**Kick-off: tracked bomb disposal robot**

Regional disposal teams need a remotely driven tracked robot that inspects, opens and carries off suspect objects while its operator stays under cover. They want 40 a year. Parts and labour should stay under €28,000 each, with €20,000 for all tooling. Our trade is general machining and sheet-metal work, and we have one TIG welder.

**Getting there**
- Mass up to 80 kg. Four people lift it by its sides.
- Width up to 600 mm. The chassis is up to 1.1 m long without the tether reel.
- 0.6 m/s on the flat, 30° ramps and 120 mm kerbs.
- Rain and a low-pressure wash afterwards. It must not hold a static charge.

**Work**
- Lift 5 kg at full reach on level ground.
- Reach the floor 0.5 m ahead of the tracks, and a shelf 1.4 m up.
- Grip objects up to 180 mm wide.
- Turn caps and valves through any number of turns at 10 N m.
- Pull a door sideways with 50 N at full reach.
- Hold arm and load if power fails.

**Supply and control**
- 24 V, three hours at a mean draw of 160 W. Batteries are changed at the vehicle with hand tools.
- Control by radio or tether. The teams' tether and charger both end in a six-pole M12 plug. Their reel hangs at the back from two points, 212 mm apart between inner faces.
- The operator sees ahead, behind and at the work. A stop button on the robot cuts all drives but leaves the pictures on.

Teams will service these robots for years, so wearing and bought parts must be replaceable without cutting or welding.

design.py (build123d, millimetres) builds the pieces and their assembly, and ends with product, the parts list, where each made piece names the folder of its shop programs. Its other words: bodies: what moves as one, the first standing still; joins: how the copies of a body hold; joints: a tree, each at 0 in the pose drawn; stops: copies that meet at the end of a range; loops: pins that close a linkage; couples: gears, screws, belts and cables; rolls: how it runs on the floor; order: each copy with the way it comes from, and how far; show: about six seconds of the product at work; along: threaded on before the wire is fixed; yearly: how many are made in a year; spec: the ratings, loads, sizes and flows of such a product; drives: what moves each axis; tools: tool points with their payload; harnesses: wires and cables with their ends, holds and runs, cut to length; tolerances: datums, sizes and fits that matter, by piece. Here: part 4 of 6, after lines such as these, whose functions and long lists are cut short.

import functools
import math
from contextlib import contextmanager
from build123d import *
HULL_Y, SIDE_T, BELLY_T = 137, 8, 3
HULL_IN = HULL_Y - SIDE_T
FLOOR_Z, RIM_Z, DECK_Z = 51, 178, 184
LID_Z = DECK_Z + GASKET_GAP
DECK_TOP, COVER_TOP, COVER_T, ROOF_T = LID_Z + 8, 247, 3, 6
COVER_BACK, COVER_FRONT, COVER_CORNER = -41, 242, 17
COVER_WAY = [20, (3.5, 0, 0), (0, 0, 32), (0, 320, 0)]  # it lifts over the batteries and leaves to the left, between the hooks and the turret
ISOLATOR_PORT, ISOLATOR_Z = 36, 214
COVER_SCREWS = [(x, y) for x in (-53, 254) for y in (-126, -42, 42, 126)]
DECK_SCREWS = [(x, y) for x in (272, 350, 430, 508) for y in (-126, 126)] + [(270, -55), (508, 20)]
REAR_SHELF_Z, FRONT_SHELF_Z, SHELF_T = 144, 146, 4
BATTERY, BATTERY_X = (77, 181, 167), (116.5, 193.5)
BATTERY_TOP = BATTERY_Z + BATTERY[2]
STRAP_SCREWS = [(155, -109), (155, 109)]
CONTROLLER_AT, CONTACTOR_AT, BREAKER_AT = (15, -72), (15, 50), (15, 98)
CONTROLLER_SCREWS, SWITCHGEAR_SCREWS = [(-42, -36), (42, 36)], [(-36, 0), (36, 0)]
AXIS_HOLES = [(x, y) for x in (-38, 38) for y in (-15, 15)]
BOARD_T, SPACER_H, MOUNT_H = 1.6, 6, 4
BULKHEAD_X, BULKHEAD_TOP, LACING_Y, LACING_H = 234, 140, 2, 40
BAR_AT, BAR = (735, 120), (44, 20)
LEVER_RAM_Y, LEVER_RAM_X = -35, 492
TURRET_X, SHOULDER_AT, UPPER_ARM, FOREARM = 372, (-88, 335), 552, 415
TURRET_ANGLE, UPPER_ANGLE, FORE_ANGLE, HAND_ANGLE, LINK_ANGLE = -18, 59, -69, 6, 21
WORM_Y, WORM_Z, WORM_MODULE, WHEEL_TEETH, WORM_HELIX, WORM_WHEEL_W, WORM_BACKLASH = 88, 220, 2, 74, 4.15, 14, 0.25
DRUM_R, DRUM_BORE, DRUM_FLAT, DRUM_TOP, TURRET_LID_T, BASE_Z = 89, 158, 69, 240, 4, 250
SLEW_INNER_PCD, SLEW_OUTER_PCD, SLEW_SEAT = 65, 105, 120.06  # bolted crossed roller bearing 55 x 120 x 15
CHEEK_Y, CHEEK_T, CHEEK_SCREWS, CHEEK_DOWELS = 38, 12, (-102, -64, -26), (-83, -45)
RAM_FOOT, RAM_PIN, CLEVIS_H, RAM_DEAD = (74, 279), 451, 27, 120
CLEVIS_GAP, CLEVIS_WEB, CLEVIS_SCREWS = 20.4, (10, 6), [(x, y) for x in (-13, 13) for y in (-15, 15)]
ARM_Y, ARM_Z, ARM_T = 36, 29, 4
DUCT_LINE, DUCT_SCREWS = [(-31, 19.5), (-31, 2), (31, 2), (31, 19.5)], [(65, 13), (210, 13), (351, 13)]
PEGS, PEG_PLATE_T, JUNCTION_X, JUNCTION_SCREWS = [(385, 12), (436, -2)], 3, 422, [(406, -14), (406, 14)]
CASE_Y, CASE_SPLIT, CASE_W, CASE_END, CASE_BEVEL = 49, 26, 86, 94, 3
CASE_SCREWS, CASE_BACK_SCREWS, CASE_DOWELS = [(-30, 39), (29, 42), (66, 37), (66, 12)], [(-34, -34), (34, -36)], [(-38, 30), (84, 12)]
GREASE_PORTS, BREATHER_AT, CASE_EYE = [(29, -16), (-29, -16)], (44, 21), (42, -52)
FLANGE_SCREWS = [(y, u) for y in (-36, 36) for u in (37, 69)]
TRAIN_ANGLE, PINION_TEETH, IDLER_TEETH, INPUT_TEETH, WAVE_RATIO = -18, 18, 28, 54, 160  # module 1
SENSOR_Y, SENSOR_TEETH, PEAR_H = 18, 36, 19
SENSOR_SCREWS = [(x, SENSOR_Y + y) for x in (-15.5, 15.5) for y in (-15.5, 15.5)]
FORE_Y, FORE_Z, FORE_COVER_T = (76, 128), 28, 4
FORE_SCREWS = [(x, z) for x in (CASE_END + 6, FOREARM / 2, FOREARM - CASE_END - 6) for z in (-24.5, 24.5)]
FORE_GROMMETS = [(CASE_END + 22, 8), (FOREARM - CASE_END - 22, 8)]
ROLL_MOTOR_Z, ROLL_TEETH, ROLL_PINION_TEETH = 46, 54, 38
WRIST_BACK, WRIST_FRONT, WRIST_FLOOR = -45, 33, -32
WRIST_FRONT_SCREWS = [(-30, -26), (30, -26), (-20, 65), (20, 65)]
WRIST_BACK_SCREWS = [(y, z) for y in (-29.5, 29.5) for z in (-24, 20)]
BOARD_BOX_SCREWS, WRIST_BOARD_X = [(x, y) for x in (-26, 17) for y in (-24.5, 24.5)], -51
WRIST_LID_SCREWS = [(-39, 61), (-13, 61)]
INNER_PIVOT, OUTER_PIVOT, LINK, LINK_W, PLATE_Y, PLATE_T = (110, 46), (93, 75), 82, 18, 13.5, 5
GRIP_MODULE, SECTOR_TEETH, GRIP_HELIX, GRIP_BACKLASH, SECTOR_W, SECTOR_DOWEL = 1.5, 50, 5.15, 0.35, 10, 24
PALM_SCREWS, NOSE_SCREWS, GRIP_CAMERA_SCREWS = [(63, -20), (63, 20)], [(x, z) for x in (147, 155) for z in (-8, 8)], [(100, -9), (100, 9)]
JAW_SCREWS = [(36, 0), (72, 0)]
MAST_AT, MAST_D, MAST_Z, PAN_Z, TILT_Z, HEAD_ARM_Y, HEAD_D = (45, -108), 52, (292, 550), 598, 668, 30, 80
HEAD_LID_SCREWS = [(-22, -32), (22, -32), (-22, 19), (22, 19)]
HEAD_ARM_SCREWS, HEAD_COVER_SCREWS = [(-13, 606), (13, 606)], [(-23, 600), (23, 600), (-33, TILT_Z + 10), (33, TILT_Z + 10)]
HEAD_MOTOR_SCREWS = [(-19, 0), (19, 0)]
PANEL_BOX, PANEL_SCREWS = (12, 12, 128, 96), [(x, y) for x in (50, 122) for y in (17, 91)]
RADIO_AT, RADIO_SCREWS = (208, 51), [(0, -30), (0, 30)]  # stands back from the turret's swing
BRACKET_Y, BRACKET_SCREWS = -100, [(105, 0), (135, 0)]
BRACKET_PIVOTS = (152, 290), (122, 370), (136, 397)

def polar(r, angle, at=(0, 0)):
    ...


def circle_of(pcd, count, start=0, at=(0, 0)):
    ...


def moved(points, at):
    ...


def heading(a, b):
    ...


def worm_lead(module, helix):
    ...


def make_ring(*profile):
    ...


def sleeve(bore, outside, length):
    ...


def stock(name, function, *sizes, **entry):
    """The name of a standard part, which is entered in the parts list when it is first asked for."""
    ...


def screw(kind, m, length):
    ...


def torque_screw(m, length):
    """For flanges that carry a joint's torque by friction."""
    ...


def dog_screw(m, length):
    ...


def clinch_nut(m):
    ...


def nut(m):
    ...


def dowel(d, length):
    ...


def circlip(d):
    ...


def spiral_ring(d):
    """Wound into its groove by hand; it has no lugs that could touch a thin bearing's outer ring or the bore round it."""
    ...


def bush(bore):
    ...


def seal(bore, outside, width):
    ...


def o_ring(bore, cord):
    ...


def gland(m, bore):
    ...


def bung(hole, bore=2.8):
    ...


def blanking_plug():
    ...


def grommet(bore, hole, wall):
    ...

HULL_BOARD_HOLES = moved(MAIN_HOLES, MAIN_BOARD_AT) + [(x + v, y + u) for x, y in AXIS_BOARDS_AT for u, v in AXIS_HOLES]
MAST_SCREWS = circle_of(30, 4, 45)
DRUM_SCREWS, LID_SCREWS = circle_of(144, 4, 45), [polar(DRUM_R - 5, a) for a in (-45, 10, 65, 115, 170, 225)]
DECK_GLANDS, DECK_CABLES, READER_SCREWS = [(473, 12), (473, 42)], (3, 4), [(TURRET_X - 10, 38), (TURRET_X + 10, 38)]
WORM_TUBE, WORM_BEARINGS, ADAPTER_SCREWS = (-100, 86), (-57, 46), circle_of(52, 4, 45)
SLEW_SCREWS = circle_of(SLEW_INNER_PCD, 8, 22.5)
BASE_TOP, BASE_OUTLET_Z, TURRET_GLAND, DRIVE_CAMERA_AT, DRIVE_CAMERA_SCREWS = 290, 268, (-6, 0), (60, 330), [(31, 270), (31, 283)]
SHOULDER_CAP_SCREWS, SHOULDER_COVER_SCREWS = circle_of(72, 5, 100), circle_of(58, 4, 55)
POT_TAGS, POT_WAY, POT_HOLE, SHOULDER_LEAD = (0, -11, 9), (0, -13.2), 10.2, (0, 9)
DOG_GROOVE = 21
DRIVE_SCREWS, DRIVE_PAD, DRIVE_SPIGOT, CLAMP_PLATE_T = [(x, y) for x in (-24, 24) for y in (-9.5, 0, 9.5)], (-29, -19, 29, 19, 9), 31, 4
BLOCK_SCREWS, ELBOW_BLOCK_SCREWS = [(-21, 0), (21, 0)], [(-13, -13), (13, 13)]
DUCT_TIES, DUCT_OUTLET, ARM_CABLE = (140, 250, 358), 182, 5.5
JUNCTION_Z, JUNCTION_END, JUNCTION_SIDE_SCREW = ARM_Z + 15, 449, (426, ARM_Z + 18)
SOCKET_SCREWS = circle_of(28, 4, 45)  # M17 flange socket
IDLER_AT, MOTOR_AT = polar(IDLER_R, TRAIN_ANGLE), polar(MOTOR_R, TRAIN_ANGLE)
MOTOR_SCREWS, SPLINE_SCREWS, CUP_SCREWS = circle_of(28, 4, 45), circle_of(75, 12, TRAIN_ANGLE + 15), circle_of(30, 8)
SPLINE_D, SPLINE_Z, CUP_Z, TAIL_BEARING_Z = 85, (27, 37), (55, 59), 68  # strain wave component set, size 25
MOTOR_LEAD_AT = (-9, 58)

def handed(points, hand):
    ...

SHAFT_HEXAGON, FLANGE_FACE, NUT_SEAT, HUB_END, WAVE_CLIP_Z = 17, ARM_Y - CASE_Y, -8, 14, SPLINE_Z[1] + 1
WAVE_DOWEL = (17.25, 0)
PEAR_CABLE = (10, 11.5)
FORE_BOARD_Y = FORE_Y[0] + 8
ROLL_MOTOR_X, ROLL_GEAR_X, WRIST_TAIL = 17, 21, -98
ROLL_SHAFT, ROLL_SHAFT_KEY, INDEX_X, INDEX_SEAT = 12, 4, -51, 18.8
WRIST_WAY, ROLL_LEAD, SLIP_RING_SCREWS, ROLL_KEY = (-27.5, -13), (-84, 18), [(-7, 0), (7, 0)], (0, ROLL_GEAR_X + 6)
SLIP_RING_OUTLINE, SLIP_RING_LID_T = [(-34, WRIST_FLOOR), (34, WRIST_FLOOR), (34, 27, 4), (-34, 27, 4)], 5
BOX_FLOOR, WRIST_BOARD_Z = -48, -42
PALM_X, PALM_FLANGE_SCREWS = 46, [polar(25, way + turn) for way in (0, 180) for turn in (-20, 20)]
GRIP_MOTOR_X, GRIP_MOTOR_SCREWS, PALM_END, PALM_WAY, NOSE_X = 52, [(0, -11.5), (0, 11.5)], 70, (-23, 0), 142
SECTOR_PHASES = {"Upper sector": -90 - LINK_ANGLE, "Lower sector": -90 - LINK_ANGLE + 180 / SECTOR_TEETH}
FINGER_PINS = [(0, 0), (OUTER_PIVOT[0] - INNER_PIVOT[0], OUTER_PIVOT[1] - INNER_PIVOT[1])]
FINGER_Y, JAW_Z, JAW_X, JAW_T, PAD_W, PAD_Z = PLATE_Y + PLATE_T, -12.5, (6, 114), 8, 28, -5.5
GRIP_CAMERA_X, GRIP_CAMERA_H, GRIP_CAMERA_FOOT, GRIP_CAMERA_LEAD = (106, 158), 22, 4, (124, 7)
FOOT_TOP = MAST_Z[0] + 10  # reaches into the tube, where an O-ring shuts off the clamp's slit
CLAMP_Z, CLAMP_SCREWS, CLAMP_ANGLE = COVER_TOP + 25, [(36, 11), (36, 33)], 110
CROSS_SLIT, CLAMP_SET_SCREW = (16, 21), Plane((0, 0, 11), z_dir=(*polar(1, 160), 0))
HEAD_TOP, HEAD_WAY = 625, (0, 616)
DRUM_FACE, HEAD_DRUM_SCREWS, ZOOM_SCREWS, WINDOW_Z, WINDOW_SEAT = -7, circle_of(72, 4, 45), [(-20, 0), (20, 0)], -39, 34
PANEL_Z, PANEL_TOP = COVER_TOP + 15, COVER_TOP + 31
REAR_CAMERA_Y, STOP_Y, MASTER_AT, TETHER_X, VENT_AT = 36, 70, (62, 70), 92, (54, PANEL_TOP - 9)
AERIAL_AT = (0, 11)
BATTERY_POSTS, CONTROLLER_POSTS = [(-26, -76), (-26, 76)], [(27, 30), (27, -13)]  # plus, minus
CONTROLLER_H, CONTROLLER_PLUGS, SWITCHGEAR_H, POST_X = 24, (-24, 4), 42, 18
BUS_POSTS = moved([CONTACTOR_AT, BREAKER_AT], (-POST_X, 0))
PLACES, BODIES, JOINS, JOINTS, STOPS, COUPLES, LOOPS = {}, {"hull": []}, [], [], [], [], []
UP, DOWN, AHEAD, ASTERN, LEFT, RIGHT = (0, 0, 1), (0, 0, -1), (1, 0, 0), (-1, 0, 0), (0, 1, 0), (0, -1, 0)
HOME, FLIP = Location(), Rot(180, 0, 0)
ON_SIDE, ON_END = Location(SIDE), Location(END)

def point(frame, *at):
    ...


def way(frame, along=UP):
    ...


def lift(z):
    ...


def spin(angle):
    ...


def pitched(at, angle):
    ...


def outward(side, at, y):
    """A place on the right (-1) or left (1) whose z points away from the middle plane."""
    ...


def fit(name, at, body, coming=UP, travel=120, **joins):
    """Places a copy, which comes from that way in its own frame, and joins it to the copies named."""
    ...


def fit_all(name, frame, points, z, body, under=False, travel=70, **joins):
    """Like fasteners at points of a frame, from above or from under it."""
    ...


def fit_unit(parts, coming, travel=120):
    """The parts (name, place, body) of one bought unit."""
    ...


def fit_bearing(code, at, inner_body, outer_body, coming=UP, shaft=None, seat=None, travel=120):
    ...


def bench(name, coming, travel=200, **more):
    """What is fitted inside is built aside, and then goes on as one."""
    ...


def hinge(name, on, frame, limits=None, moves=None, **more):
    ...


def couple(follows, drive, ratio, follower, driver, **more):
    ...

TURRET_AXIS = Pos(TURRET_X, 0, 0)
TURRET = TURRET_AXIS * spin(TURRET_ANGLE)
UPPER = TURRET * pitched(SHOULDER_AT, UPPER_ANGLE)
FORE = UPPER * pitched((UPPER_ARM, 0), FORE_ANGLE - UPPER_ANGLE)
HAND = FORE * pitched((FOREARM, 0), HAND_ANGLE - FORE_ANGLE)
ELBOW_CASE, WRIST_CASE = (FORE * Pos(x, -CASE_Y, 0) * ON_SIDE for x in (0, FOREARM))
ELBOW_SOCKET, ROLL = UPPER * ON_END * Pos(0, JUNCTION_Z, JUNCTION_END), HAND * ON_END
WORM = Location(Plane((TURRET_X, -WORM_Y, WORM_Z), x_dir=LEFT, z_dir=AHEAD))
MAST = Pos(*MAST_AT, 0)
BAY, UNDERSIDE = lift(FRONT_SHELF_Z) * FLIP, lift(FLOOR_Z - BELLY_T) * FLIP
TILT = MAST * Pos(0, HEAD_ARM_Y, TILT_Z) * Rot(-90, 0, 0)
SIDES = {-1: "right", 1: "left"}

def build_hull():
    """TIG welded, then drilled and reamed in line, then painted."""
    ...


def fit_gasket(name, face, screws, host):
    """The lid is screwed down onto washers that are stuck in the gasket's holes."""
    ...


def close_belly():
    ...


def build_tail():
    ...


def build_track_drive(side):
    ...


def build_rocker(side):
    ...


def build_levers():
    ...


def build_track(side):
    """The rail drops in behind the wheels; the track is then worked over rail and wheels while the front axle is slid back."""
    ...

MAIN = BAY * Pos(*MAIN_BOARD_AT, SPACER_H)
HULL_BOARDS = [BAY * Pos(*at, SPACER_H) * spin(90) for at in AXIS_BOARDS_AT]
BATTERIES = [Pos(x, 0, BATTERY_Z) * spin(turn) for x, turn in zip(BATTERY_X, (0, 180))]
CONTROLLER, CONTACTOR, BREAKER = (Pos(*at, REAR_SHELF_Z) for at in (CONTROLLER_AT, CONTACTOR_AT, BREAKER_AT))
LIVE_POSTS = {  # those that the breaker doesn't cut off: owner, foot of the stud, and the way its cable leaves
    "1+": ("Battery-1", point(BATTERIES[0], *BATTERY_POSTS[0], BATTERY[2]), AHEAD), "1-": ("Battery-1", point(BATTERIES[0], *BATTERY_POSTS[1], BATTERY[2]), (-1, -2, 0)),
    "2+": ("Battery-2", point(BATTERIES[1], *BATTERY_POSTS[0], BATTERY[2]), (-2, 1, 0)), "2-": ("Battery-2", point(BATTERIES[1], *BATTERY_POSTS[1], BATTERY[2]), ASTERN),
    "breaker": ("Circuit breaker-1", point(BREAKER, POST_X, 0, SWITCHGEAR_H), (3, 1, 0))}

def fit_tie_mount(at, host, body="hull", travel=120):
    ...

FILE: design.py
def build_electrics():
    spacer = stock("Board spacer", make_ring, *sleeve(3.2, 6, SPACER_H), bought="nylon spacer sleeve 3.2 x 6 x 6", material="PA6", finish="white plastic")
    fit_all(spacer, BAY, HULL_BOARD_HOLES, 0, "hull", travel=120, glue="Board shelf-1")
    fit("Main board", MAIN, "hull")
    for name, at in zip(("Head board", "Axis board", "Axis board"), HULL_BOARDS):
        fit(name, at, "hull")
    fit_all(screw("Cap", 3, 12), BAY, HULL_BOARD_HOLES, SPACER_H + BOARD_T, "hull", travel=120)
    for name, at, screws in (("Track controller", CONTROLLER, CONTROLLER_SCREWS), ("Contactor", CONTACTOR, SWITCHGEAR_SCREWS), ("Circuit breaker", BREAKER, SWITCHGEAR_SCREWS)):
        fit(name, at, "hull")
        fit_all(screw("Cap", 4, 8), at, screws, 4, "hull")
    fit("Bus bar", lift(REAR_SHELF_Z + SWITCHGEAR_H + 2), "hull")
    fit_all(nut(5), HOME, BUS_POSTS, REAR_SHELF_Z + SWITCHGEAR_H + 4, "hull")
    fit_tie_mount(Pos(59, -20, REAR_SHELF_Z) * spin(90), "Power shelf-1")
    fit_tie_mount(outward(1, (140, 152), -HULL_IN), "Side plate-1", travel=[25, (0, 0, 100)])
    fit_tie_mount(Pos(BULKHEAD_X + 3, 10, 126) * ON_END, "Bulkhead-1", travel=[5, (0, 0, 40), (60, 0, 0), (0, 0, 60)])
    cushion = stock("Battery pad", make_ring, *sleeve(0, 40, 3), bought="self-adhesive foam pad 40 x 3", material="foam", finish="black rubber")
    for x, host, coming in ((BATTERY_X[0] - BATTERY[0] / 2 - 2, "Power shelf-1", UP), (BULKHEAD_X - 3, "Bulkhead-1", DOWN)):
        fit(cushion, Pos(x, 0, 105) * ON_END, "hull", coming, [30, (0, 0, 150)], glue=host)
    for at in BATTERIES:
        fit("Battery", at, "hull", travel=200)
    with bench("battery strap", UP):
        strap = fit("Battery strap", HOME, "hull")
        fit_all(cushion, HOME, [(sum(BATTERY_X) / 2, y) for y in (-55, 55)], BATTERY_TOP + 2, "hull", True, 160, glue=strap)
    fit_all(screw("Button", 5, 8), HOME, STRAP_SCREWS, 82, "hull", travel=180)
    for at, posts, height in ((CONTROLLER, CONTROLLER_POSTS[:1], CONTROLLER_H), (CONTROLLER, CONTROLLER_POSTS[1:], CONTROLLER_H + 1), *((at, [(POST_X, 0)], SWITCHGEAR_H) for at in (CONTACTOR, BREAKER)), *((at, BATTERY_POSTS, BATTERY[2]) for at in BATTERIES)):
        fit_all(nut(5), at, posts, height + 3, "hull")  # on the ring terminals
    for owner, foot, out in LIVE_POSTS.values():
        fit("Terminal boot", Pos(foot) * spin(heading((0, 0), out)), "hull", press=owner)


def build_turret_drive():
    with bench("worm housing", UP):
        drum = fit("Turret drum", TURRET_AXIS, "hull")
        tube = fit("Worm tube", WORM, "hull", ASTERN, weld=drum)
    fit("Front deck", HOME, "hull", DOWN)
    fit_all(screw("Countersunk", 6, 16), TURRET_AXIS, DRUM_SCREWS, LID_Z, "hull", True)
    fit_unit([("Slewing bearing outer ring", TURRET_AXIS * lift(DECK_TOP), "hull"), ("Slewing bearing inner ring", TURRET * lift(DECK_TOP), "turret")], UP)
    fit_all(screw("Cap", 5, 16), TURRET_AXIS, circle_of(SLEW_OUTER_PCD, 8), DECK_TOP + 9.6, "hull")
    back_ring, _ = fit_bearing("6202", WORM * lift(WORM_BEARINGS[0]), "turret worm", "hull", travel=160)
    wheel = fit("Worm wheel", TURRET_AXIS * lift(WORM_Z) * spin(-90), "turret")
    spindle = fit("Turret spindle", TURRET, "turret")
    with bench("worm", AHEAD, 160, lead=worm_lead(WORM_MODULE, WORM_HELIX), at=point(WORM)):
        worm = fit("Turret worm", WORM, "turret worm")
        fit_bearing("6202", WORM * lift(WORM_BEARINGS[1]), "turret worm", "hull", shaft=worm)
    JOINS.append([back_ring, worm, "press"])  # against a sleeve on the inner ring, through the tube's open end
    fit("Worm tube plug", WORM * lift(WORM_TUBE[0]) * FLIP, "hull", press=tube)
    face = WORM * lift(WORM_TUBE[1])
    with bench("turret motor", AHEAD):
        fit("Motor adapter", face, "hull")
        fit_unit([("Turret motor", face * lift(8) * FLIP, "hull"), ("Turret motor shaft", face * lift(8) * FLIP, "turret worm")], DOWN)
        fit_all(screw("Cap", 3, 12), face, circle_of(24, 4, 45), 2, "hull", True)
    fit_all(screw("Cap", 3, 14), face, ADAPTER_SCREWS, 8, "hull", travel=120)
    lid = fit("Turret lid", TURRET_AXIS * lift(DRUM_TOP), "hull")
    fit_all(screw("Countersunk", 4, 12), TURRET_AXIS, LID_SCREWS, DRUM_TOP + TURRET_LID_T, "hull")
    fit(seal(80, 100, 7), TURRET_AXIS * lift(DRUM_TOP + TURRET_LID_T - 7), "hull", press=lid)
    fit("Encoder ring", TURRET * lift(175), "turret", DOWN, glue=spindle)
    fit("Encoder reader", HOME, "hull", DOWN)
    fit_all(screw("Cap", 3, 16), HOME, READER_SCREWS, LID_Z - 10, "hull", True)
    fit("Clevis", Pos(LEVER_RAM_X, LEVER_RAM_Y, DECK_TOP), "hull")
    fit_all(screw("Countersunk", 5, 16), HOME, moved(CLEVIS_SCREWS, (LEVER_RAM_X, LEVER_RAM_Y)), LID_Z, "hull", True)
    for at, bore in zip(DECK_GLANDS, DECK_CABLES):
        fit_all(gland(12, bore), HOME, [at], DECK_TOP, "hull")
    hinge("turret", "hull", TURRET_AXIS * lift(DECK_TOP + 7), [-150 - TURRET_ANGLE, 150 - TURRET_ANGLE])
    hinge("turret worm", "hull", WORM * lift(WORM_BEARINGS[1] + 5))
    couple("turret worm", "turret", -WHEEL_TEETH, worm, wheel)


def build_turret():
    with bench("turret", UP):
        base = fit("Turret base", TURRET, "turret")
        for side in SIDES:
            fit(bung(5, 2), TURRET * outward(side, (0, BASE_OUTLET_Z), 42), "turret", press=base)
            middle = side * (CHEEK_Y + CHEEK_T / 2)
            fit_all(dowel(5, 16), TURRET, [(x, middle) for x in CHEEK_DOWELS], BASE_Z, "turret", press=base)
            fit("Shoulder cheek", TURRET * Pos(0, middle, 0) * ON_SIDE, "turret", LEFT)
            fit_all(screw("Countersunk", 5, 20), TURRET, [(x, middle) for x in CHEEK_SCREWS], BASE_Z, "turret", True)
    fit_all(screw("Cap", 5, 70), TURRET, SLEW_SCREWS, 266, "turret", travel=200)
    fit(gland(16, ARM_CABLE), TURRET * Pos(*TURRET_GLAND, BASE_TOP), "turret")
    housing = fit("Drive camera housing", TURRET, "turret", LEFT)
    fit_all(screw("Cap", 4, 16), TURRET * ON_SIDE, DRIVE_CAMERA_SCREWS, -50, "turret", True)
    fit("Bullet camera", TURRET * ON_END * Pos(*DRIVE_CAMERA_AT, 70), "turret", glue=housing)
    fit(bung(8), TURRET * ON_END * Pos(*DRIVE_CAMERA_AT, 25) * FLIP, "turret", press=housing)


SHOULDER_CAPS = {side: TURRET * Pos(SHOULDER_AT[0], 0, SHOULDER_AT[1]) * spin(90 + 90 * side) * ON_SIDE * lift(CHEEK_Y + CHEEK_T) * spin(-10 - 10 * side) for side in SIDES}


def fit_potentiometer(at, wall, body, wiper_body):
    """It drops into a plain hole with its tags toward the wires' way, and its nut clamps it there."""
    _, wiper = fit_unit([("Potentiometer", at, body), ("Potentiometer shaft", at, wiper_body)], UP)
    fit("Potentiometer nut", at * lift(-wall) * FLIP, body)
    return wiper


def build_upper_arm():
    body, flank, elbow = "upper arm", UPPER * ON_SIDE, UPPER * ON_SIDE * Pos(UPPER_ARM, 0)
    with bench(body, UP):
        duct = fit("Cable duct", UPPER, body)
        for side in SIDES:
            fit_all(clinch_nut(4), flank, DUCT_SCREWS, side * (ARM_Y - ARM_T - 2), body, side > 0, [20, way(UPPER, (0, 0, 50))], press=duct)
        fit(grommet(3, 8, 2), UPPER * Pos(DUCT_OUTLET, 0, 1) * FLIP, body, snap=duct)
        arm = fit("Upper arm", UPPER, body)
        fit("Arm block", flank, body, RIGHT)
        fit("Elbow block", elbow, body, RIGHT)
        for side in SIDES:
            fit_all(screw("Countersunk", 5, 12), flank, BLOCK_SCREWS, -side * ARM_Y, body, side > 0)
            fit_all(screw("Button", 4, 8), flank, DUCT_SCREWS, -side * ARM_Y, body, side > 0)
        fit_all(screw("Countersunk", 4, 10), elbow, ELBOW_BLOCK_SCREWS, -ARM_Y, body, True)
        for at, turn in zip(PEGS, (0, 180)):
            fit("Peg plate", flank * Pos(*at, ARM_Y) * spin(turn), body)
        fit_all("Tool peg", flank, PEGS, ARM_Y + PEG_PLATE_T, body)
        fit_all(nut(6), flank, PEGS, ARM_Y - ARM_T, body, True, [12, way(UPPER, (0, 0, -80))])
        buffer = stock("Rubber buffer", make_ring, (0, 0), (22, 0), (20, 9, 1), (0, 9), bought="self-adhesive rubber buffer 22 x 9", material="rubber", finish="black rubber")
        fit(buffer, UPPER * Pos(148, 0, ARM_Z), body, glue=arm)
    shaft = fit("Shoulder shaft", flank, body, travel=160)  # slides in, and is located by the dog point in its groove
    fit(dog_screw(6, 8), UPPER * lift(DOG_GROOVE / 2 + 7.99), body, travel=60)
    shim = stock("Shim ring", make_ring, *sleeve(25.1, 35, 1.7), bought="shim ring DIN 988 25 x 35 x 1.7", material="spring steel", finish="steel")
    shield = stock("Bearing shield", make_ring, (25.1, 0), (46, 0), (46, 0.25), (32, 0.25), (31.5, 0.3), (25.1, 0.3), bought="sheet steel grease shield 25 x 46", material="steel", finish="zinc steel")
    cap_shim = stock("Cap shim", make_ring, *sleeve(37, 46.9, 0.5), bought="shim ring DIN 988 37 x 47 x 0.5", material="spring steel", finish="steel")  # chosen to preload the bearings
    for side, cap in SHOULDER_CAPS.items():
        fit(shim, cap * lift(-CHEEK_T - 2), body)
        fit(shield, cap * lift(-CHEEK_T - 0.3), body)
        fit_bearing("32005", cap * lift(-CHEEK_T), body, "turret")
        fit(cap_shim, cap * lift(3), "turret")
        with bench(f"{SIDES[side]} shoulder cap", way(cap)):
            fit("Shoulder cap", cap, "turret")
            if side < 0:
                JOINS.append([fit_potentiometer(cap * lift(8), 3.5, "turret", body), shaft, "glue"])  # silicone, which lets go when the potentiometer is changed
        fit_all(screw("Cap", 4, 16), cap, SHOULDER_CAP_SCREWS, 8, "turret")
        with bench(f"{SIDES[side]} shoulder cover", way(cap)):
            cover = fit("Shoulder cover", cap * lift(8), "turret")
            fit(bung(6) if side < 0 else blanking_plug(), cap * lift(8) * ON_SIDE * Pos(*SHOULDER_LEAD, 24), "turret", press=cover)
        fit_all(screw("Cap", 3, 8), cap, SHOULDER_COVER_SCREWS, 11, "turret")
    hinge("shoulder", "turret", flank, [15 - UPPER_ANGLE, 85 - UPPER_ANGLE], body)


def ram_frame(frame, foot, eye):
    return frame * Pos(foot[0], 0, foot[1]) * Rot(0, 90 - heading(foot, eye), 0)


RAM_EYE = polar(ARM_Z - ARM_T - CLEVIS_H, UPPER_ANGLE + 90, polar(RAM_PIN, UPPER_ANGLE, SHOULDER_AT))
LEVER_FOOT, LEVER_EYE = (BAR_AT[0], BAR_AT[1] + BAR[1] / 2 + CLEVIS_H), (LEVER_RAM_X, DECK_TOP + CLEVIS_H)
SHOULDER_RAM = ram_frame(TURRET, RAM_FOOT, RAM_EYE)
LEVER_RAM = ram_frame(Pos(0, LEVER_RAM_Y, 0), LEVER_FOOT, LEVER_EYE) * spin(180)


def fit_actuator_pin(at, body, fork):
    pin = fit("Actuator pin", at * ON_SIDE * lift(20), body, travel=50, press=fork)
    fit(circlip(10), at * ON_SIDE * lift(-20) * FLIP, body, travel=[4, way(at, (0, 0, -60))] if body == "hull" else 8, snap=pin)


def fit_actuator(name, frame, length, stroke, foot_body, eye_body):
    body, rod = name.lower(), name.lower() + " rod"
    fit_unit([(name, frame, body), (name + " rod", frame * lift(length), rod)], ASTERN, 40 if eye_body != "hull" else [40, (300, 0, 0)])
    hinge(body, foot_body, frame * ON_SIDE)
    JOINTS.append({"name": rod, "type": "slide", "on": body, "moves": rod, "at": point(frame, 0, 0, RAM_DEAD + stroke - 40), "axis": way(frame)})
    LOOPS.append({"between": [rod, eye_body], "at": point(frame, 0, 0, length), "axis": way(frame, RIGHT)})


def build_lever_actuator():
    length = math.dist(LEVER_FOOT, LEVER_EYE)
    fit_actuator("Lever actuator", LEVER_RAM, length, 100, "track lever", "hull")
    fit_actuator_pin(LEVER_RAM, "track lever", "Clevis-1")
    fit_actuator_pin(LEVER_RAM * lift(length), "hull", "Clevis-2")


def build_shoulder_actuator():
    body, length = "upper arm", math.dist(RAM_FOOT, RAM_EYE)
    with bench("shoulder actuator", way(UPPER, DOWN), [30, way(TURRET, (300, 0, 0))]):
        fit_actuator("Shoulder actuator", SHOULDER_RAM, length, 200, "turret", body)
        clevis = fit("Clevis", UPPER * Pos(RAM_PIN, 0, ARM_Z - ARM_T) * FLIP, body, DOWN)
        fit_actuator_pin(SHOULDER_RAM * lift(length), body, clevis)
    fit_actuator_pin(SHOULDER_RAM, "turret", "Turret base-1")
    fit_all(screw("Countersunk", 5, 12), UPPER, moved(CLEVIS_SCREWS, (RAM_PIN, 0)), ARM_Z, body)
    fit("Junction box", UPPER, body)
    fit_all(screw("Cap", 4, 12), UPPER, JUNCTION_SCREWS, ARM_Z + 8, body)
    fit_all(screw("Button", 3, 6), UPPER * ON_SIDE, [JUNCTION_SIDE_SCREW], 20, body)
    fit("Elbow socket", ELBOW_SOCKET, body)
    fit_all(screw("Button", 3, 6), ELBOW_SOCKET, SOCKET_SCREWS, 2, body)


def build_gear_case(joint, frame, hand, output, turn):
    """output is the body that the shaft belongs to, and turn its angle in the case."""
    case_body, shaft_at = "forearm", frame * spin(turn)
    idler_at, motor_at = (frame * Pos(*p) for p in handed([IDLER_AT, MOTOR_AT], hand))
    line = spin(90 - hand * (90 - TRAIN_ANGLE))
    rotor, idler, wave, sensor = (f"{joint} {part}" for part in ("rotor", "idler", "wave generator", "sensor"))
    case = fit(f"{joint.title()} case", frame, case_body)
    face = motor_at * lift(CASE_SPLIT + 4)
    _, motor_shaft = fit_unit([("Joint motor", face * FLIP, case_body), ("Joint motor shaft", face * line * FLIP, rotor)], DOWN)
    fit_all(screw("Countersunk", 3, 10), motor_at, MOTOR_SCREWS, CASE_SPLIT, case_body, True)
    with bench(f"{joint} shaft", way(frame, DOWN)):
        shaft = fit("Joint shaft", shaft_at, output)
        fit_bearing("6004", frame * lift(TAIL_BEARING_Z), output, case_body, shaft=shaft)
    cup = fit("Flexspline", shaft_at, output, DOWN)
    fit_all(torque_screw(5, 12), shaft_at, CUP_SCREWS, CUP_Z[0], output, True, 90)
    spline_at = frame * line * spin(-TRAIN_ANGLE)
    fit("Circular spline", spline_at, case_body, DOWN)
    fit_all(torque_screw(4, 20), spline_at, SPLINE_SCREWS, SPLINE_Z[0], case_body, True)
    thrust = stock("Thrust washer", make_ring, *sleeve(20.1, 27, 0.9), bought="PTFE thrust washer 20 x 27 x 0.9", material="PTFE", finish="white plastic")
    fit(spiral_ring(20), frame * lift(WAVE_CLIP_Z), output, DOWN, snap=shaft)
    fit(thrust, frame * lift(WAVE_CLIP_Z - 0.9), output, DOWN)
    with bench(wave, way(frame, DOWN)):
        wheel = fit("Input gear", frame * line, wave)
        needles = stock("Needle bearing", make_ring, *sleeve(20.04, 26, 12), bought="drawn cup needle bearing HK2012, 20 x 26 x 12", material="bearing steel", finish="steel", grams=14)
        fit(needles, frame * lift(15), wave, DOWN, press=wheel)
        fit(dowel(2, 8), frame * line * Pos(*WAVE_DOWEL, 22), wave, press=wheel)
        generator = fit("Wave generator", frame * line, wave, glue=wheel)
    fit(thrust, frame * lift(HUB_END), output, DOWN)
    pinion = fit("Joint pinion", motor_at * lift(14.75) * line, rotor, DOWN, glue=motor_shaft)
    between = fit("Idler gear", idler_at * line * spin(180 / IDLER_TEETH), idler, DOWN)
    for at in handed(CASE_DOWELS, hand):
        fit(dowel(4, 12), frame * Pos(*at, CASE_SPLIT - 6), case_body, DOWN, press=case)
    with bench(f"{joint} cover", way(frame, DOWN)):
        cover = fit(f"{joint.title()} gear cover", frame, case_body)
        flange = fit("Drive flange", shaft_at, output, DOWN, press=shaft)
        fit_bearing("6906", frame * lift(2), output, case_body, shaft=flange)
        fit(spiral_ring(30), frame * lift(11), output, snap=flange)
        fit(dowel(8, 20), idler_at * lift(5.5), case_body, press=cover)
    fit("Shaft nut", frame * lift(NUT_SEAT) * FLIP, output)
    fit_all(screw("Cap", 4, 60), frame, handed(CASE_SCREWS, hand), CASE_SPLIT + 51, case_body, travel=130)
    fit_all(screw("Cap", 4, 30), frame, handed(CASE_BACK_SCREWS, hand), 4.5, case_body, True)
    fit_all(screw("Countersunk", 4, 10), frame, GREASE_PORTS, CASE_W, case_body)
    fit("Breather", frame * Pos(*handed([BREATHER_AT], hand)[0], CASE_W), case_body)
    fit("Shaft gear", frame * lift(CASE_W + 1) * spin(90), output, glue=shaft)
    for body, at in ((wave, frame * lift(21)), (idler, idler_at * lift(19)), (rotor, face)):
        hinge(body, case_body, at)
    couple(wave, joint, hand * WAVE_RATIO, generator, cup, unit=True)
    couple(idler, wave, -INPUT_TEETH / IDLER_TEETH, between, wheel)
    couple(rotor, idler, -IDLER_TEETH / PINION_TEETH, pinion, between)


def close_gear_case(k, joint, frame, hand):
    """The sensor housing is threaded onto the wires that come out of the shaft while it is still in the hand."""
    body, sensor = "forearm", f"{joint} sensor"
    roof, sensor_at = frame * lift(CASE_W + PEAR_H), frame * Pos(0, SENSOR_Y, CASE_W + PEAR_H)
    with bench(sensor, way(frame)):
        housing = fit("Sensor housing", frame * lift(CASE_W), body)
        wiper = fit_potentiometer(sensor_at, 3, body, sensor)
        follower = fit("Sensor gear", sensor_at * lift(1 - PEAR_H) * spin(90 + 180 / SENSOR_TEETH), sensor, DOWN, glue=wiper)
        fit(blanking_plug(), frame * Pos(-hand * 22, PEAR_CABLE[0], CASE_W + PEAR_CABLE[1]) * Rot(0, -hand * 90, 0), body, press=housing)
        relief = stock("Strain relief", make_ring, (4.5, -9), (6.2, -9, 0.4), (6.2, 0), (9, 0), (7, 8), (4.5, 8), bought="rubber strain relief sleeve for 4.5 mm cable", material="rubber EPDM", finish="black rubber")
        fit(relief, frame * Pos(hand * 22, PEAR_CABLE[0], CASE_W + PEAR_CABLE[1]) * Rot(0, hand * 90, 0), body, travel=[12, way(frame, (0, 0, 100))], press=housing)
    fit("Sensor cap", roof, body)
    fit_all(screw("Cap", 3, 25), roof, SENSOR_SCREWS, 2, body)
    hinge(sensor, body, sensor_at)
    couple(sensor, joint, hand, follower, f"Shaft gear-{k}")


FORE_BOARD = FORE * ON_SIDE * Pos(FOREARM / 2, 0, FORE_BOARD_Y)
WRIST_BOARD = HAND * Pos(WRIST_BOARD_X, 0, WRIST_BOARD_Z)


def bolt_flange(at, body):
    """Six bolts through the arm or the wrist, from its free side, into the drive flange.
    They are tightened to 10 N m at the elbow, and to 6 N m at the wrist, where they pass beside a bearing's seat."""
    plate = fit("Clamp plate", at * lift(-ARM_Y) * FLIP, body)
    fit_all(torque_screw(5, 85), at, DRIVE_SCREWS, -ARM_Y - CLAMP_PLATE_T, body, True, 120)
    return plate


def build_forearm():
    body, flank, bend = "forearm", FORE * ON_SIDE, UPPER_ANGLE - FORE_ANGLE
    hinge("elbow", "upper arm", ELBOW_CASE * lift(8), [bend - 160, bend], body)
    hinge("wrist", body, WRIST_CASE * lift(8), [FORE_ANGLE - HAND_ANGLE - 100, FORE_ANGLE - HAND_ANGLE + 100])
    with bench(body, way(flank)):
        arm = fit("Forearm", FORE, body)
        for joint, frame, hand, output, turn in (("elbow", ELBOW_CASE, 1, "upper arm", bend), ("wrist", WRIST_CASE, -1, "wrist", HAND_ANGLE - FORE_ANGLE + 90)):
            with bench(f"{joint} case", way(frame, (-hand, 0, 0))):
                build_gear_case(joint, frame, hand, output, turn)
            fit_all(screw("Cap", 5, 16), frame * ON_END, FLANGE_SCREWS, hand * (CASE_END + 6), body, hand < 0, [60, way(flank, (0, 0, 150))])
            fit_all(bung(8, 3.8), frame * ON_END, [MOTOR_LEAD_AT], hand * (CASE_END + 10), body, hand < 0, [15, way(flank, (0, 0, 150))], press=arm)
        fit("Forearm board", FORE_BOARD, body)
        fit_all(screw("Cap", 3, 6), FORE_BOARD, AXIS_HOLES, BOARD_T, body)
    elbow = UPPER * ON_SIDE * Pos(UPPER_ARM, 0)
    fit(grommet(5, 22, CLAMP_PLATE_T), elbow * lift(-ARM_Y - CLAMP_PLATE_T) * FLIP, "upper arm", snap=bolt_flange(elbow, "upper arm"))
    fit("Elbow plug", ELBOW_SOCKET, "upper arm")


def build_wrist():
    body, motor_at = "wrist", ROLL * Pos(0, ROLL_MOTOR_Z)
    with bench(body, way(HAND, LEFT)):
        housing = fit("Wrist housing", HAND, body)
        fit(bung(6, 3.6), ROLL * Pos(*WRIST_WAY, WRIST_BACK) * FLIP, body, press=housing)
        fit("Wrist lid", HAND * ON_SIDE * lift(25), body)
        fit_all(screw("Button", 3, 6), HAND * ON_SIDE, WRIST_LID_SCREWS, 27, body)
        keyed = spin(-90 + 180 / ROLL_PINION_TEETH)
        _, motor_shaft = fit_unit([("Roll motor", motor_at * lift(ROLL_MOTOR_X), body), ("Roll motor shaft", motor_at * lift(ROLL_MOTOR_X) * keyed, "roll rotor")], DOWN)
        fit_all(screw("Countersunk", 3, 10), motor_at, MOTOR_SCREWS, ROLL_GEAR_X, body)
        pinion = fit("Roll pinion", motor_at * lift(ROLL_GEAR_X + 0.25) * keyed, "roll rotor", glue=motor_shaft)
        for x, coming, seat in ((ROLL_GEAR_X - 7, UP, None), (WRIST_BACK, DOWN, housing)):
            fit_bearing("6808", ROLL * lift(x), "gripper", body, coming, seat=seat)
        with bench("roll spindle", way(ROLL)):
            plate = fit("Wrist front plate", ROLL * lift(WRIST_FRONT), body)
            fit(seal(45, 52, 4), ROLL * lift(WRIST_FRONT + 1), body, press=plate)
            spindle = fit("Roll spindle", ROLL, "gripper")
            magnet = stock("Index magnet", make_ring, *sleeve(0, 3, 1), bought="neodymium disc magnet 3 x 1", material="steel", finish="chrome")
            fit(magnet, ROLL * ON_END * Pos(0, INDEX_X, INDEX_SEAT), "gripper", glue=spindle)
            fit(dowel(4, 6), ROLL * ON_SIDE * Pos(*ROLL_KEY, -23), "gripper", DOWN, press=spindle)
            wheel = fit("Roll gear", ROLL * lift(ROLL_GEAR_X + 1) * spin(90), "gripper", DOWN, press=spindle)
            plug = fit("Spindle plug", ROLL * lift(-49.5), "gripper", DOWN, press=spindle)
        fit_all(screw("Cap", 4, 12), ROLL, WRIST_FRONT_SCREWS, WRIST_FRONT + 5, body)
        fit(spiral_ring(40), ROLL * lift(WRIST_BACK) * FLIP, "gripper", snap=spindle)
        _, rotor = fit_unit([("Slip ring", ROLL, body), ("Slip ring rotor", ROLL, "gripper")], DOWN)
        JOINS.append([rotor, plug, "press"])
        with bench("slip ring box", way(HAND, ASTERN)):
            box = fit("Slip ring box", HAND, body)
            fit(bung(6, 3.6), HAND * Pos(*ROLL_LEAD, 27), body, press=box)
            fit("Index switch", HAND, body, AHEAD, glue=box)
        fit("Slip ring lid", ROLL * lift(WRIST_TAIL), body, DOWN)
        fit_all(screw("Cap", 4, 65), ROLL, WRIST_BACK_SCREWS, WRIST_TAIL - SLIP_RING_LID_T, body, True)
        fit_all(screw("Countersunk", 3, 16), ROLL, SLIP_RING_SCREWS, WRIST_TAIL - SLIP_RING_LID_T - 3, body, True)
    bolt_flange(HAND * ON_SIDE * spin(90), body)
    hinge("gripper roll", body, ROLL, moves="gripper")
    hinge("roll rotor", body, motor_at * lift(ROLL_MOTOR_X))
    couple("roll rotor", "gripper roll", -ROLL_TEETH / ROLL_PINION_TEETH, pinion, wheel)


def close_arm():
    """These covers go on once the harnesses are in."""
    flank = FORE * ON_SIDE
    close_gear_case(1, "elbow", ELBOW_CASE, 1)
    close_gear_case(2, "wrist", WRIST_CASE, -1)
    with bench("wrist board", way(HAND, DOWN), 80):
        fit("Board box", HAND, "wrist")
        fit("Hand board", WRIST_BOARD, "wrist")
        fit_all(screw("Cap", 3, 6), WRIST_BOARD, AXIS_HOLES, BOARD_T, "wrist")
    fit_all(screw("Button", 3, 20), HAND, BOARD_BOX_SCREWS, BOX_FLOOR, "wrist", True)
    cover = fit("Forearm cover", flank * lift(FORE_Y[1]), "forearm")
    for at in FORE_GROMMETS:
        fit(grommet(4.5, 8, FORE_COVER_T), flank * Pos(*at, FORE_Y[1] + FORE_COVER_T), "forearm", snap=cover)
    fit_all(screw("Button", 3, 8), flank, FORE_SCREWS, FORE_Y[1] + 2, "forearm")


GRIP_RANGE = [-17.7 - LINK_ANGLE, 66.5 - LINK_ANGLE]  # shut to 200 mm open
GRIP_CAMERA = HAND * ON_SIDE * lift(FINGER_Y)


def fit_link_pin(at, body, seat="Gripper plate-1"):
    pin = fit("Link pin", HAND * ON_SIDE * Pos(*at, FINGER_Y), body, press=seat)
    fit(circlip(8), HAND * ON_SIDE * Pos(*at, -FINGER_Y) * FLIP, body, snap=pin)


def build_finger(which, side, worm):
    flank = HAND * Rot(90 - 90 * side, 0, 0) * ON_SIDE
    inner, outer, finger = (f"{which} {part}" for part in ("inner link", "outer link", "finger"))
    crank, knuckle = flank * Pos(*INNER_PIVOT) * spin(LINK_ANGLE), polar(LINK, LINK_ANGLE, INNER_PIVOT)
    joint, name = "grip" if side > 0 else inner, f"{which.title()} sector"
    with bench(inner, way(flank, LEFT)):
        teeth = fit(name, crank * spin(SECTOR_PHASES[name]), inner)
        spring_pin = stock("Spring pin 6x26", make_ring, (3.6, 0), (6.06, 0, 0.6), (6.06, 26, 0.6), (3.6, 26), bought="slotted spring pin ISO 8752 6 x 26, heavy duty", material="spring steel", finish="blackened steel")
        pin = fit(spring_pin, crank * Pos(SECTOR_DOWEL, 0, -13), inner, press=teeth)
        for z in (-1, 1):
            fit("Inner link", crank * lift(9 * z), inner, (0, 0, z), press=pin)
    fit_link_pin((INNER_PIVOT[0], side * INNER_PIVOT[1]), "gripper")
    fit("Outer link", flank * Pos(*OUTER_PIVOT) * spin(LINK_ANGLE), outer, LEFT)
    fit_link_pin((OUTER_PIVOT[0], side * OUTER_PIVOT[1]), "gripper")
    with bench(finger, way(HAND, AHEAD)):
        tip = HAND * Rot(90 - 90 * side, 0, 0) * pitched(knuckle, 0)
        fork = fit("Finger", tip, finger)
        jaw = fit("Jaw", tip * lift(JAW_Z), finger, DOWN)
        fit("Jaw pad", tip * lift(JAW_Z), finger, DOWN, glue=jaw)
        fit_all(screw("Cap", 4, 10), tip, JAW_SCREWS, JAW_Z + 5, finger)
    for x, z in moved(FINGER_PINS, knuckle):
        fit_link_pin((x, side * z), finger, fork)
    hinge(joint, "gripper", crank, GRIP_RANGE if side > 0 else None, inner)
    hinge(outer, "gripper", flank * Pos(*OUTER_PIVOT))
    hinge(finger, inner, flank * Pos(*knuckle))
    LOOPS.append({"between": [finger, outer], "at": point(flank, *polar(LINK, LINK_ANGLE, OUTER_PIVOT), 0), "axis": way(flank)})
    if side > 0:
        couple("grip worm", joint, -SECTOR_TEETH, worm, teeth)
    else:
        couple(joint, "grip worm", -1 / SECTOR_TEETH, teeth, worm)


def build_gripper():
    body = "gripper"
    with bench(body, way(ROLL)):
        palm = fit("Palm", HAND, body)
        fit_unit([("Grip motor", ROLL * lift(GRIP_MOTOR_X), body), ("Grip motor shaft", ROLL * lift(GRIP_MOTOR_X) * spin(90), "grip worm")], DOWN)
        fit_all(screw("Cap", 3, 16), ROLL, GRIP_MOTOR_SCREWS, 62, body)
        fit(bush(10), ROLL * lift(PALM_END), body, press=palm)
        worm = fit("Grip worm", ROLL * lift(INNER_PIVOT[0]) * spin(90), "grip worm")
        with bench("nose", way(ROLL)):
            nose = fit("Gripper nose", HAND, body)
            fit(bush(10), ROLL * lift(NOSE_X) * FLIP, body, press=nose)
        for turn in (0, 180):
            flank = HAND * Rot(turn, 0, 0) * ON_SIDE
            fit("Worm guard", flank, body)
            fit("Gripper plate", flank * lift(PLATE_Y), body)
            fit_all(screw("Button", 5, 12), flank, PALM_SCREWS, FINGER_Y, body)
            fit_all(screw("Countersunk", 3, 10), flank, NOSE_SCREWS, FINGER_Y, body)
        hinge("grip worm", body, ROLL * lift(PALM_END))
        build_finger("upper", 1, worm)
        build_finger("lower", -1, worm)
    fit_all(screw("Cap", 4, 16), ROLL, PALM_FLANGE_SCREWS, 55, body, travel=130)
    fit("Camera gland", ROLL * Pos(*PALM_WAY, 55), body)
    housing = fit("Grip camera housing", GRIP_CAMERA, body)
    fit("Camera pad", GRIP_CAMERA * Pos(GRIP_CAMERA_X[1] - 19, -5, 38), body, glue=housing)
    fit_all(screw("Cap", 3, 8), GRIP_CAMERA, GRIP_CAMERA_SCREWS, GRIP_CAMERA_FOOT, body)
    fit("Bullet camera", GRIP_CAMERA * ON_END * Pos(0, GRIP_CAMERA_H, GRIP_CAMERA_X[1]), body, glue=housing)
    fit(bung(6), GRIP_CAMERA * ON_SIDE * Pos(*GRIP_CAMERA_LEAD, -22) * FLIP, body, travel=[12, way(GRIP_CAMERA, (0, 0, 200))], press=housing)


def fit_head_motor(at, case_body, output_body, turn=0):
    fit_unit([("Head motor", at * spin(turn), case_body), ("Head motor output", at, output_body)], UP)
    fit_all(screw("Cap", 3, 8), at, HEAD_MOTOR_SCREWS, 3, case_body)

def build_mast():
    foot = fit("Mast foot", MAST * lift(COVER_TOP), "hull")
    fit_all(screw("Button", 5, 16), MAST, MAST_SCREWS, COVER_TOP - ROOF_T, "hull", True, [20, (0, 20, 0), (0, 0, -80)])
    fit("Band clamp", MAST * lift(COVER_TOP + 11) * spin(-45), "hull", clamp=foot)
    clamp_at = MAST * lift(CLAMP_Z) * spin(CLAMP_ANGLE)
    clamp = fit("Mast clamp", clamp_at, "hull", clamp=foot)
    fit(o_ring(39, 5), MAST * lift(MAST_Z[0] + 2.5), "hull")
    fit(bung(16, 3.6), MAST * lift(FOOT_TOP), "hull", press=foot)
    tube = fit("Mast tube", MAST * lift(MAST_Z[0]), "hull")
    JOINS.append([clamp, tube, "clamp"])
    fit_all(screw("Cap", 5, 20), clamp_at * ON_SIDE, CLAMP_SCREWS, -11, "hull", True)
    fit(screw("Set", 4, 10), clamp_at * Location(CLAMP_SET_SCREW) * lift(29.99), "hull", travel=30)
    collar = fit("Mast collar", MAST, "hull", glue=tube)
    fit("Band clamp", MAST * lift(MAST_Z[1] + 7) * spin(-45), "hull", clamp=collar)
    with bench("head base", UP):
        base = fit("Head base", MAST, "head")
        fit_tie_mount(MAST * ON_END * Pos(-12, 617, -24), base, "head", [10, (0, 0, 40)])
        fit(bung(10), MAST * ON_SIDE * Pos(*HEAD_WAY, -20), "head", travel=[10, (0, 0, 40)], press=base)
        fit_bearing("6704", MAST * lift(MAST_Z[1] + 25), "hull", "head", DOWN, seat=base)
        fit_bearing("6704", MAST * lift(PAN_Z - 7), "hull", "head", seat=base)
    fit(spiral_ring(20), MAST * lift(PAN_Z - 3), "hull", snap=collar)
    fit_head_motor(MAST * lift(PAN_Z), "head", "hull")
    fit("Head lid", MAST * lift(HEAD_TOP), "head")
    fit_all(screw("Button", 3, 8), MAST, HEAD_LID_SCREWS, HEAD_TOP + 2, "head")
    flank = MAST * Pos(0, HEAD_ARM_Y, 0) * ON_SIDE
    arm = fit("Head arm", flank, "head", DOWN)
    fit_all(screw("Cap", 4, 25), flank, HEAD_ARM_SCREWS, -15, "head", True)
    for z, coming in ((0, DOWN), (8, UP)):
        fit_bearing("6704", TILT * lift(z), "camera", "head", coming, seat=arm)
    with bench("camera", RIGHT):
        hub = fit("Drum hub", TILT, "camera")
        fit("Zoom camera", TILT, "camera", DOWN)
        fit_all(screw("Countersunk", 3, 12), TILT, ZOOM_SCREWS, -1, "camera")
        drum = fit("Camera drum", TILT, "camera", DOWN)
        fit_all(screw("Countersunk", 3, 12), TILT, HEAD_DRUM_SCREWS, -1, "camera")
        glass = stock("Camera window", make_ring, *sleeve(0, 31.8, 2), bought="glass window 31.8 x 2", material="glass", finish="clear")
        fit(glass, TILT * ON_END * Pos(0, WINDOW_Z, WINDOW_SEAT), "camera", glue=drum)
        fit("Window bezel", TILT * ON_END * Pos(0, WINDOW_Z, WINDOW_SEAT + 2), "camera", glue=drum)
    fit(spiral_ring(20), TILT * lift(12), "camera", snap=hub)
    fit_tie_mount(TILT * Pos(12, 40, 15) * spin(90), arm, "head")
    fit_head_motor(TILT * lift(15), "head", "camera", 180)
    fit("Head arm cover", flank * lift(-42), "head", DOWN)
    fit_all(screw("Button", 3, 8), flank, HEAD_COVER_SCREWS, -42, "head", True)
    hinge("pan", "hull", MAST * lift(PAN_Z - 5), [-180, 180], "head")
    hinge("tilt", "head", TILT * lift(6), [-90, 90], "camera")


RADIO = Pos(*RADIO_AT, COVER_TOP)
REAR_CAMERA, STOP_BUTTON = (ON_END * Pos(y, PANEL_Z, PANEL_BOX[0]) * FLIP for y in (REAR_CAMERA_Y, STOP_Y))
MASTER_SWITCH, TETHER = Pos(*MASTER_AT, PANEL_TOP), outward(1, (TETHER_X, PANEL_Z), PANEL_BOX[3])


def build_cover():
    under = COVER_TOP - ROOF_T
    flange = fit("Cover flange", lift(LID_Z), "hull")
    wall = fit("Cover wall", HOME, "hull", weld=flange)
    front = fit("Cover front", Pos(COVER_FRONT - 2, 0, 0) * ON_END, "hull", weld=[flange, wall])
    top = fit("Cover top", lift(under), "hull", weld=[wall, front])
    for x, y, turn in ((150, 48, 0), (60, 5, 90), (95, MAST_AT[1], 0)):
        fit_tie_mount(Pos(x, y, under) * spin(turn) * FLIP, top)
    port = stock("Isolator cap", make_ring, (0, -3), (ISOLATOR_PORT + 2, -3, 0.5), (ISOLATOR_PORT + 2, -2), (ISOLATOR_PORT + 0.4, -2), (ISOLATOR_PORT + 0.4, 0), (ISOLATOR_PORT + 8, 0), (ISOLATOR_PORT + 8, 2, 1),
                 (8, 2), (8, 7), (14, 9), (14, 11, 1), (0, 11), bought=f"blind rubber grommet with a pull knob, hole {ISOLATOR_PORT}, wall 2", material="rubber EPDM", finish="black rubber")
    fit(port, outward(1, (BREAKER_AT[0], ISOLATOR_Z), HULL_Y), "hull", snap=wall)
    build_mast()
    box = fit("Panel box", HOME, "hull")
    fit_all(screw("Cap", 4, 12), HOME, PANEL_SCREWS, under, "hull", True)
    fit("Bullet camera", REAR_CAMERA, "hull", glue=box)
    vent = stock("Vent membrane", make_ring, *sleeve(0, 14, 0.4), bought="self-adhesive breather membrane 14", material="fabric", finish="black rubber")
    fit(vent, ON_END * Pos(*VENT_AT, PANEL_BOX[2]), "hull", glue=box)
    for name, at in (("Stop button", STOP_BUTTON), ("Master switch", MASTER_SWITCH), ("Tether socket", TETHER), ("Radio", RADIO)):
        fit(name, at, "hull")
    fit_all(screw("Cap", 4, 12), RADIO, RADIO_SCREWS, -ROOF_T, "hull", True)
    fit("Aerial", RADIO * ON_SIDE * Pos(*AERIAL_AT, 41), "hull", travel=20)
    stand = Pos(0, BRACKET_Y, 0)
    fit("Bracket foot", stand, "hull")
    fit_all(screw("Cap", 4, 12), stand, BRACKET_SCREWS, COVER_TOP + 6, "hull")
    low, middle, high = BRACKET_PIVOTS

    def pinch(at, grip):
        fit("Thumb screw", at, "hull", travel=30)
        fit(nut(5), at * lift(-grip) * FLIP, "hull", travel=20)

    with bench("action camera", UP):
        fit("Bracket arm", stand, "hull")
        fit("Bracket link", stand, "hull", AHEAD)
        pinch(stand * ON_END * Pos(0, middle[1], middle[0] - 8) * FLIP * spin(90), 16)
        fit("Action camera", stand, "hull")
        pinch(stand * ON_SIDE * Pos(*high, 6), 20)
    pinch(stand * ON_SIDE * Pos(*low, 6), 20)


build_hull()
for side in SIDES:
    build_track_drive(side)
    build_rocker(side)
build_levers()
for side in SIDES:
    build_track(side)
build_electrics()
fit_gasket("Cover gasket", lift(DECK_Z), COVER_SCREWS, "Deck frame-1")
build_tail()
fit_gasket("Deck gasket", lift(DECK_Z), DECK_SCREWS, "Deck frame-1")
with bench("manipulator", UP):
    build_turret_drive()
    build_turret()
    build_upper_arm()
    build_shoulder_actuator()
    build_forearm()
    build_wrist()
    close_arm()
    build_gripper()
for side in SIDES:
    fit_all(screw("Cap", 5, 14), HOME, [p for p in DECK_SCREWS if side * p[1] > 0], DECK_TOP, "hull", travel=[70, (0, 300 * side, 0)])
build_lever_actuator()
close_belly()
with bench("cover", UP, COVER_WAY):  # last on and first off, for the batteries
    build_cover()
fit_all(screw("Cap", 5, 10), HOME, COVER_SCREWS, LID_Z + COVER_T, "hull", travel=40)

SEALED_FACES = {
    **{f"{a}-{k}": [f"{b}-{k}"] for a, b in (("Drive housing", "Track motor"), ("Sprocket drum", "Sprocket disc"), ("Side plate", "Rocker axle")) for k in (1, 2)}, "Front deck-1": ["Clevis-2"],
    "Cover top-1": ["Mast foot-1", "Panel box-1", "Radio-1", "Bracket foot-1"], "Head base-1": ["Head lid-1"], "Head arm-1": ["Head base-1", "Head arm cover-1"], "Drum hub-1": ["Camera drum-1"],
    "Turret drum-1": ["Front deck-1", "Turret lid-1"], "Turret lid-1": ["Worm tube-1"], "Motor adapter-1": ["Worm tube-1", "Turret motor-1"], "Turret base-1": ["Turret spindle-1"],
    "Elbow case-1": ["Elbow gear cover-1", "Sensor housing-1", "Forearm-1"], "Wrist case-1": ["Wrist gear cover-1", "Sensor housing-2", "Forearm-1"],
    "Sensor housing-1": ["Sensor cap-1"], "Sensor housing-2": ["Sensor cap-2"], "Forearm-1": ["Forearm cover-1"],
    "Wrist housing-1": ["Wrist front plate-1", "Slip ring box-1", "Board box-1"], "Slip ring box-1": ["Board box-1", "Slip ring lid-1"],
}
JOINS += [[a, b, "glue"] for a, others in SEALED_FACES.items() for b in others]  # a non-setting liquid gasket; the screws hold these faces, and they part for service


# ---------------------------------------------------------------- wiring
# Rails
#   BATTERY  two 12.8 V 24 Ah LiFePO4 blocks in series, behind the 40 A breaker; a 5 A tap feeds the main board (3 A fuse, master switch)
#   +24V     behind the contactor, whose coil hangs on master switch, stop button and the main board's Q1: track controller 39 A, and by a
#            20 A tap three buses, each behind a switch and an 8 A fuse. For the moments that every driver is at its limit
#            the arm bus draws 8.3 A, the deck bus 6.4 A and the shoulder bus 4 A
#   GND      the main board returns to the track controller's minus stud; each camera has a return of its own, twisted with its video
#   CHARGE   2 A, from the tether socket through its own self-resetting fuse and a diode, so that the socket carries no battery voltage
#   +12V     main board, 3 A, with a self-resetting fuse on each branch: radio, four cameras, and the axis boards' logic while the drives are cut
#   +3V3     made on each board, on the main board from the battery: controllers, CAN, potentiometers, encoders
# Drives and sensors
#   track motors, their Hall sensors and brakes   track controller             Right / Left motor, Right / Left motor signals
#   tilt sensor                                   track controller, built in   Control
#   pan and tilt motors, angle sensors            Head board-1, A and B        Cover, Trunk
#   shoulder actuator, potentiometer              Axis board-1, B              Arm
#   turret motor, encoder reader                  Axis board-2, A              Turret motor, Turret encoder
#   lever actuator, potentiometer                 Axis board-2, B              Lever
#   elbow motor, brake, potentiometer             Forearm board-1, A           Elbow motor, Elbow
#   wrist motor, brake, potentiometer             Forearm board-1, B           Wrist motor, Wrist
#   roll motor, brake, encoder, index switch      Hand board-1, A              Roll motor, Roll index
#   grip motor, encoder                           Hand board-1, B              Slip ring, Gripper
#   stop button, master switch, tether, radio     Main board J3, J4, J11       Cover, Trunk
#   mast, rear, drive and gripper cameras         Main board's video switch    Cover, Trunk, Arm, Elbow, Wrist, Slip ring, Gripper

HARNESSES = []
COLOURS = {"+24V": "red", "ARM": "red", "DECK": "red", "SHOULDER": "red", "RETURN": "black", "BATTERY": "red", "CHARGE": "red", "+12V": "orange", "+3V3": "violet", "GND": "black", "CANH": "yellow", "CANL": "green",
           "M1": "brown", "M2": "blue", "SENSE": "grey", "COIL": "brown"}


def header(board, ref, **more):  # the contacts are clicked into their housing after threading
    return {"board": board, "ref": ref, "keyed": "marker sleeve and the length of its branch", "fitted_in_place": True, **more}


def terminal(on, by, frame, at, out, row, **more):
    return {"on": on, "by": by, "at": point(frame, *at), "out": way(frame, Vector(out).normalized()), "row": way(frame, row), **more}


def leads(on, frame, at, out, row, pitch=1.2):
    return terminal(on, "lead", frame, at, out, row, pitch=pitch)


def tags(on, frame, at, out, row, pitch=2, **more):
    return terminal(on, "solder", frame, at, out, row, pitch=pitch, **more)


def plug(*where, **more):
    return terminal(*where, fitted_in_place=True, **more)


def hold(frame, at, along, **how):
    return {**how, "at": point(frame, *at), "along": way(frame, Vector(along).normalized())}


def stripped(frame, at, along, body="hull"):  # the jacket's end is sealed with a glue-lined boot
    return {"by": "strip", "at": point(frame, *at), "along": way(frame, along), "body": body}


def tied(mount, radius, **more):
    return hold(PLACES["Tie mount"][mount - 1], (0, 0, MOUNT_H + radius), AHEAD, tie=f"Tie mount-{mount}", **more)


def wires(start, end, nets, size="AWG28 PTFE", amps=0.1, colour=None):
    """Wires from pin to pin in a row; an end is a name, or a name and its first pin."""
    (a, first_a), (b, first_b) = ((e, 1) if isinstance(e, str) else e for e in (start, end))
    return [[net, f"{a}.{first_a + k}", f"{b}.{first_b + k}", f"{size} {colour or COLOURS.get(net.split('>')[0].split('_')[0], 'white')}", amps] for k, net in enumerate(nets.split()) if net != "-"]


def motor_wires(plug, motor, channel, amps=2.5, size="AWG22 PTFE"):
    return wires((plug, 3), motor, f"M1_{channel} M2_{channel}", size, amps)


def sensor_wires(plug, sensor, channel):
    return wires(plug, sensor, f"+3V3 SENSE_{channel} GND", amps=0.02)


def encoder_wires(plug, encoder, channel):
    return wires(plug, encoder, f"+3V3 SENSE_{channel} GND PHASE_{channel}", amps=0.02)


def pair(start, end, nets, amps=0.1):
    return cable(0.08, 1.3, wires(start, end, nets, amps=amps), "twisted pair, flex cable")


def bus_header(board, ref):
    return header(board, ref, amps=8.5)  # Micro-Fit contacts for AWG18


def bus_wires(start, end, amps, supply="+24V", logic="+12V", video="VIDEO RETURN"):
    power = wires(start, end, f"{supply} - - - GND", "AWG18 PTFE", amps) + wires((start, 2), (end, 2), logic, amps=0.3)
    return power + pair((start, 3), (end, 3), "CANH CANL") + (pair((start, 7), (end, 7), video) if video else [])


def sleeved(*via):
    return {"via": list(via), "cover": "braid"}


def jacketed(*via):  # glue-lined shrink tube, potted at both ends
    return {"via": list(via), "cover": "shrink"}


def twisted(*via):
    return {"via": list(via), "cover": "twisted"}


def cable(mm2, d, strands, kind="cable"):
    """Those wires as the cores of one thin-walled cable."""
    cores = [[net, a.split(".")[1], b.split(".")[1], size.split()[-1], amps] for net, a, b, size, amps in strands]
    return [{"kind": f"{len(cores)}x{mm2} PTFE {kind}", "d": d, "from": strands[0][1].split(".")[0], "to": strands[0][2].split(".")[0], "cores": cores}]


def harness(name, after, ends, runs, strands, **holds):
    singles, cables = ([s for s in strands if isinstance(s, kind)] for kind in (list, dict))
    HARNESSES.append({"name": name, "after": after, "ends": ends, "holds": holds, "runs": runs, "wires": singles, "cables": cables})
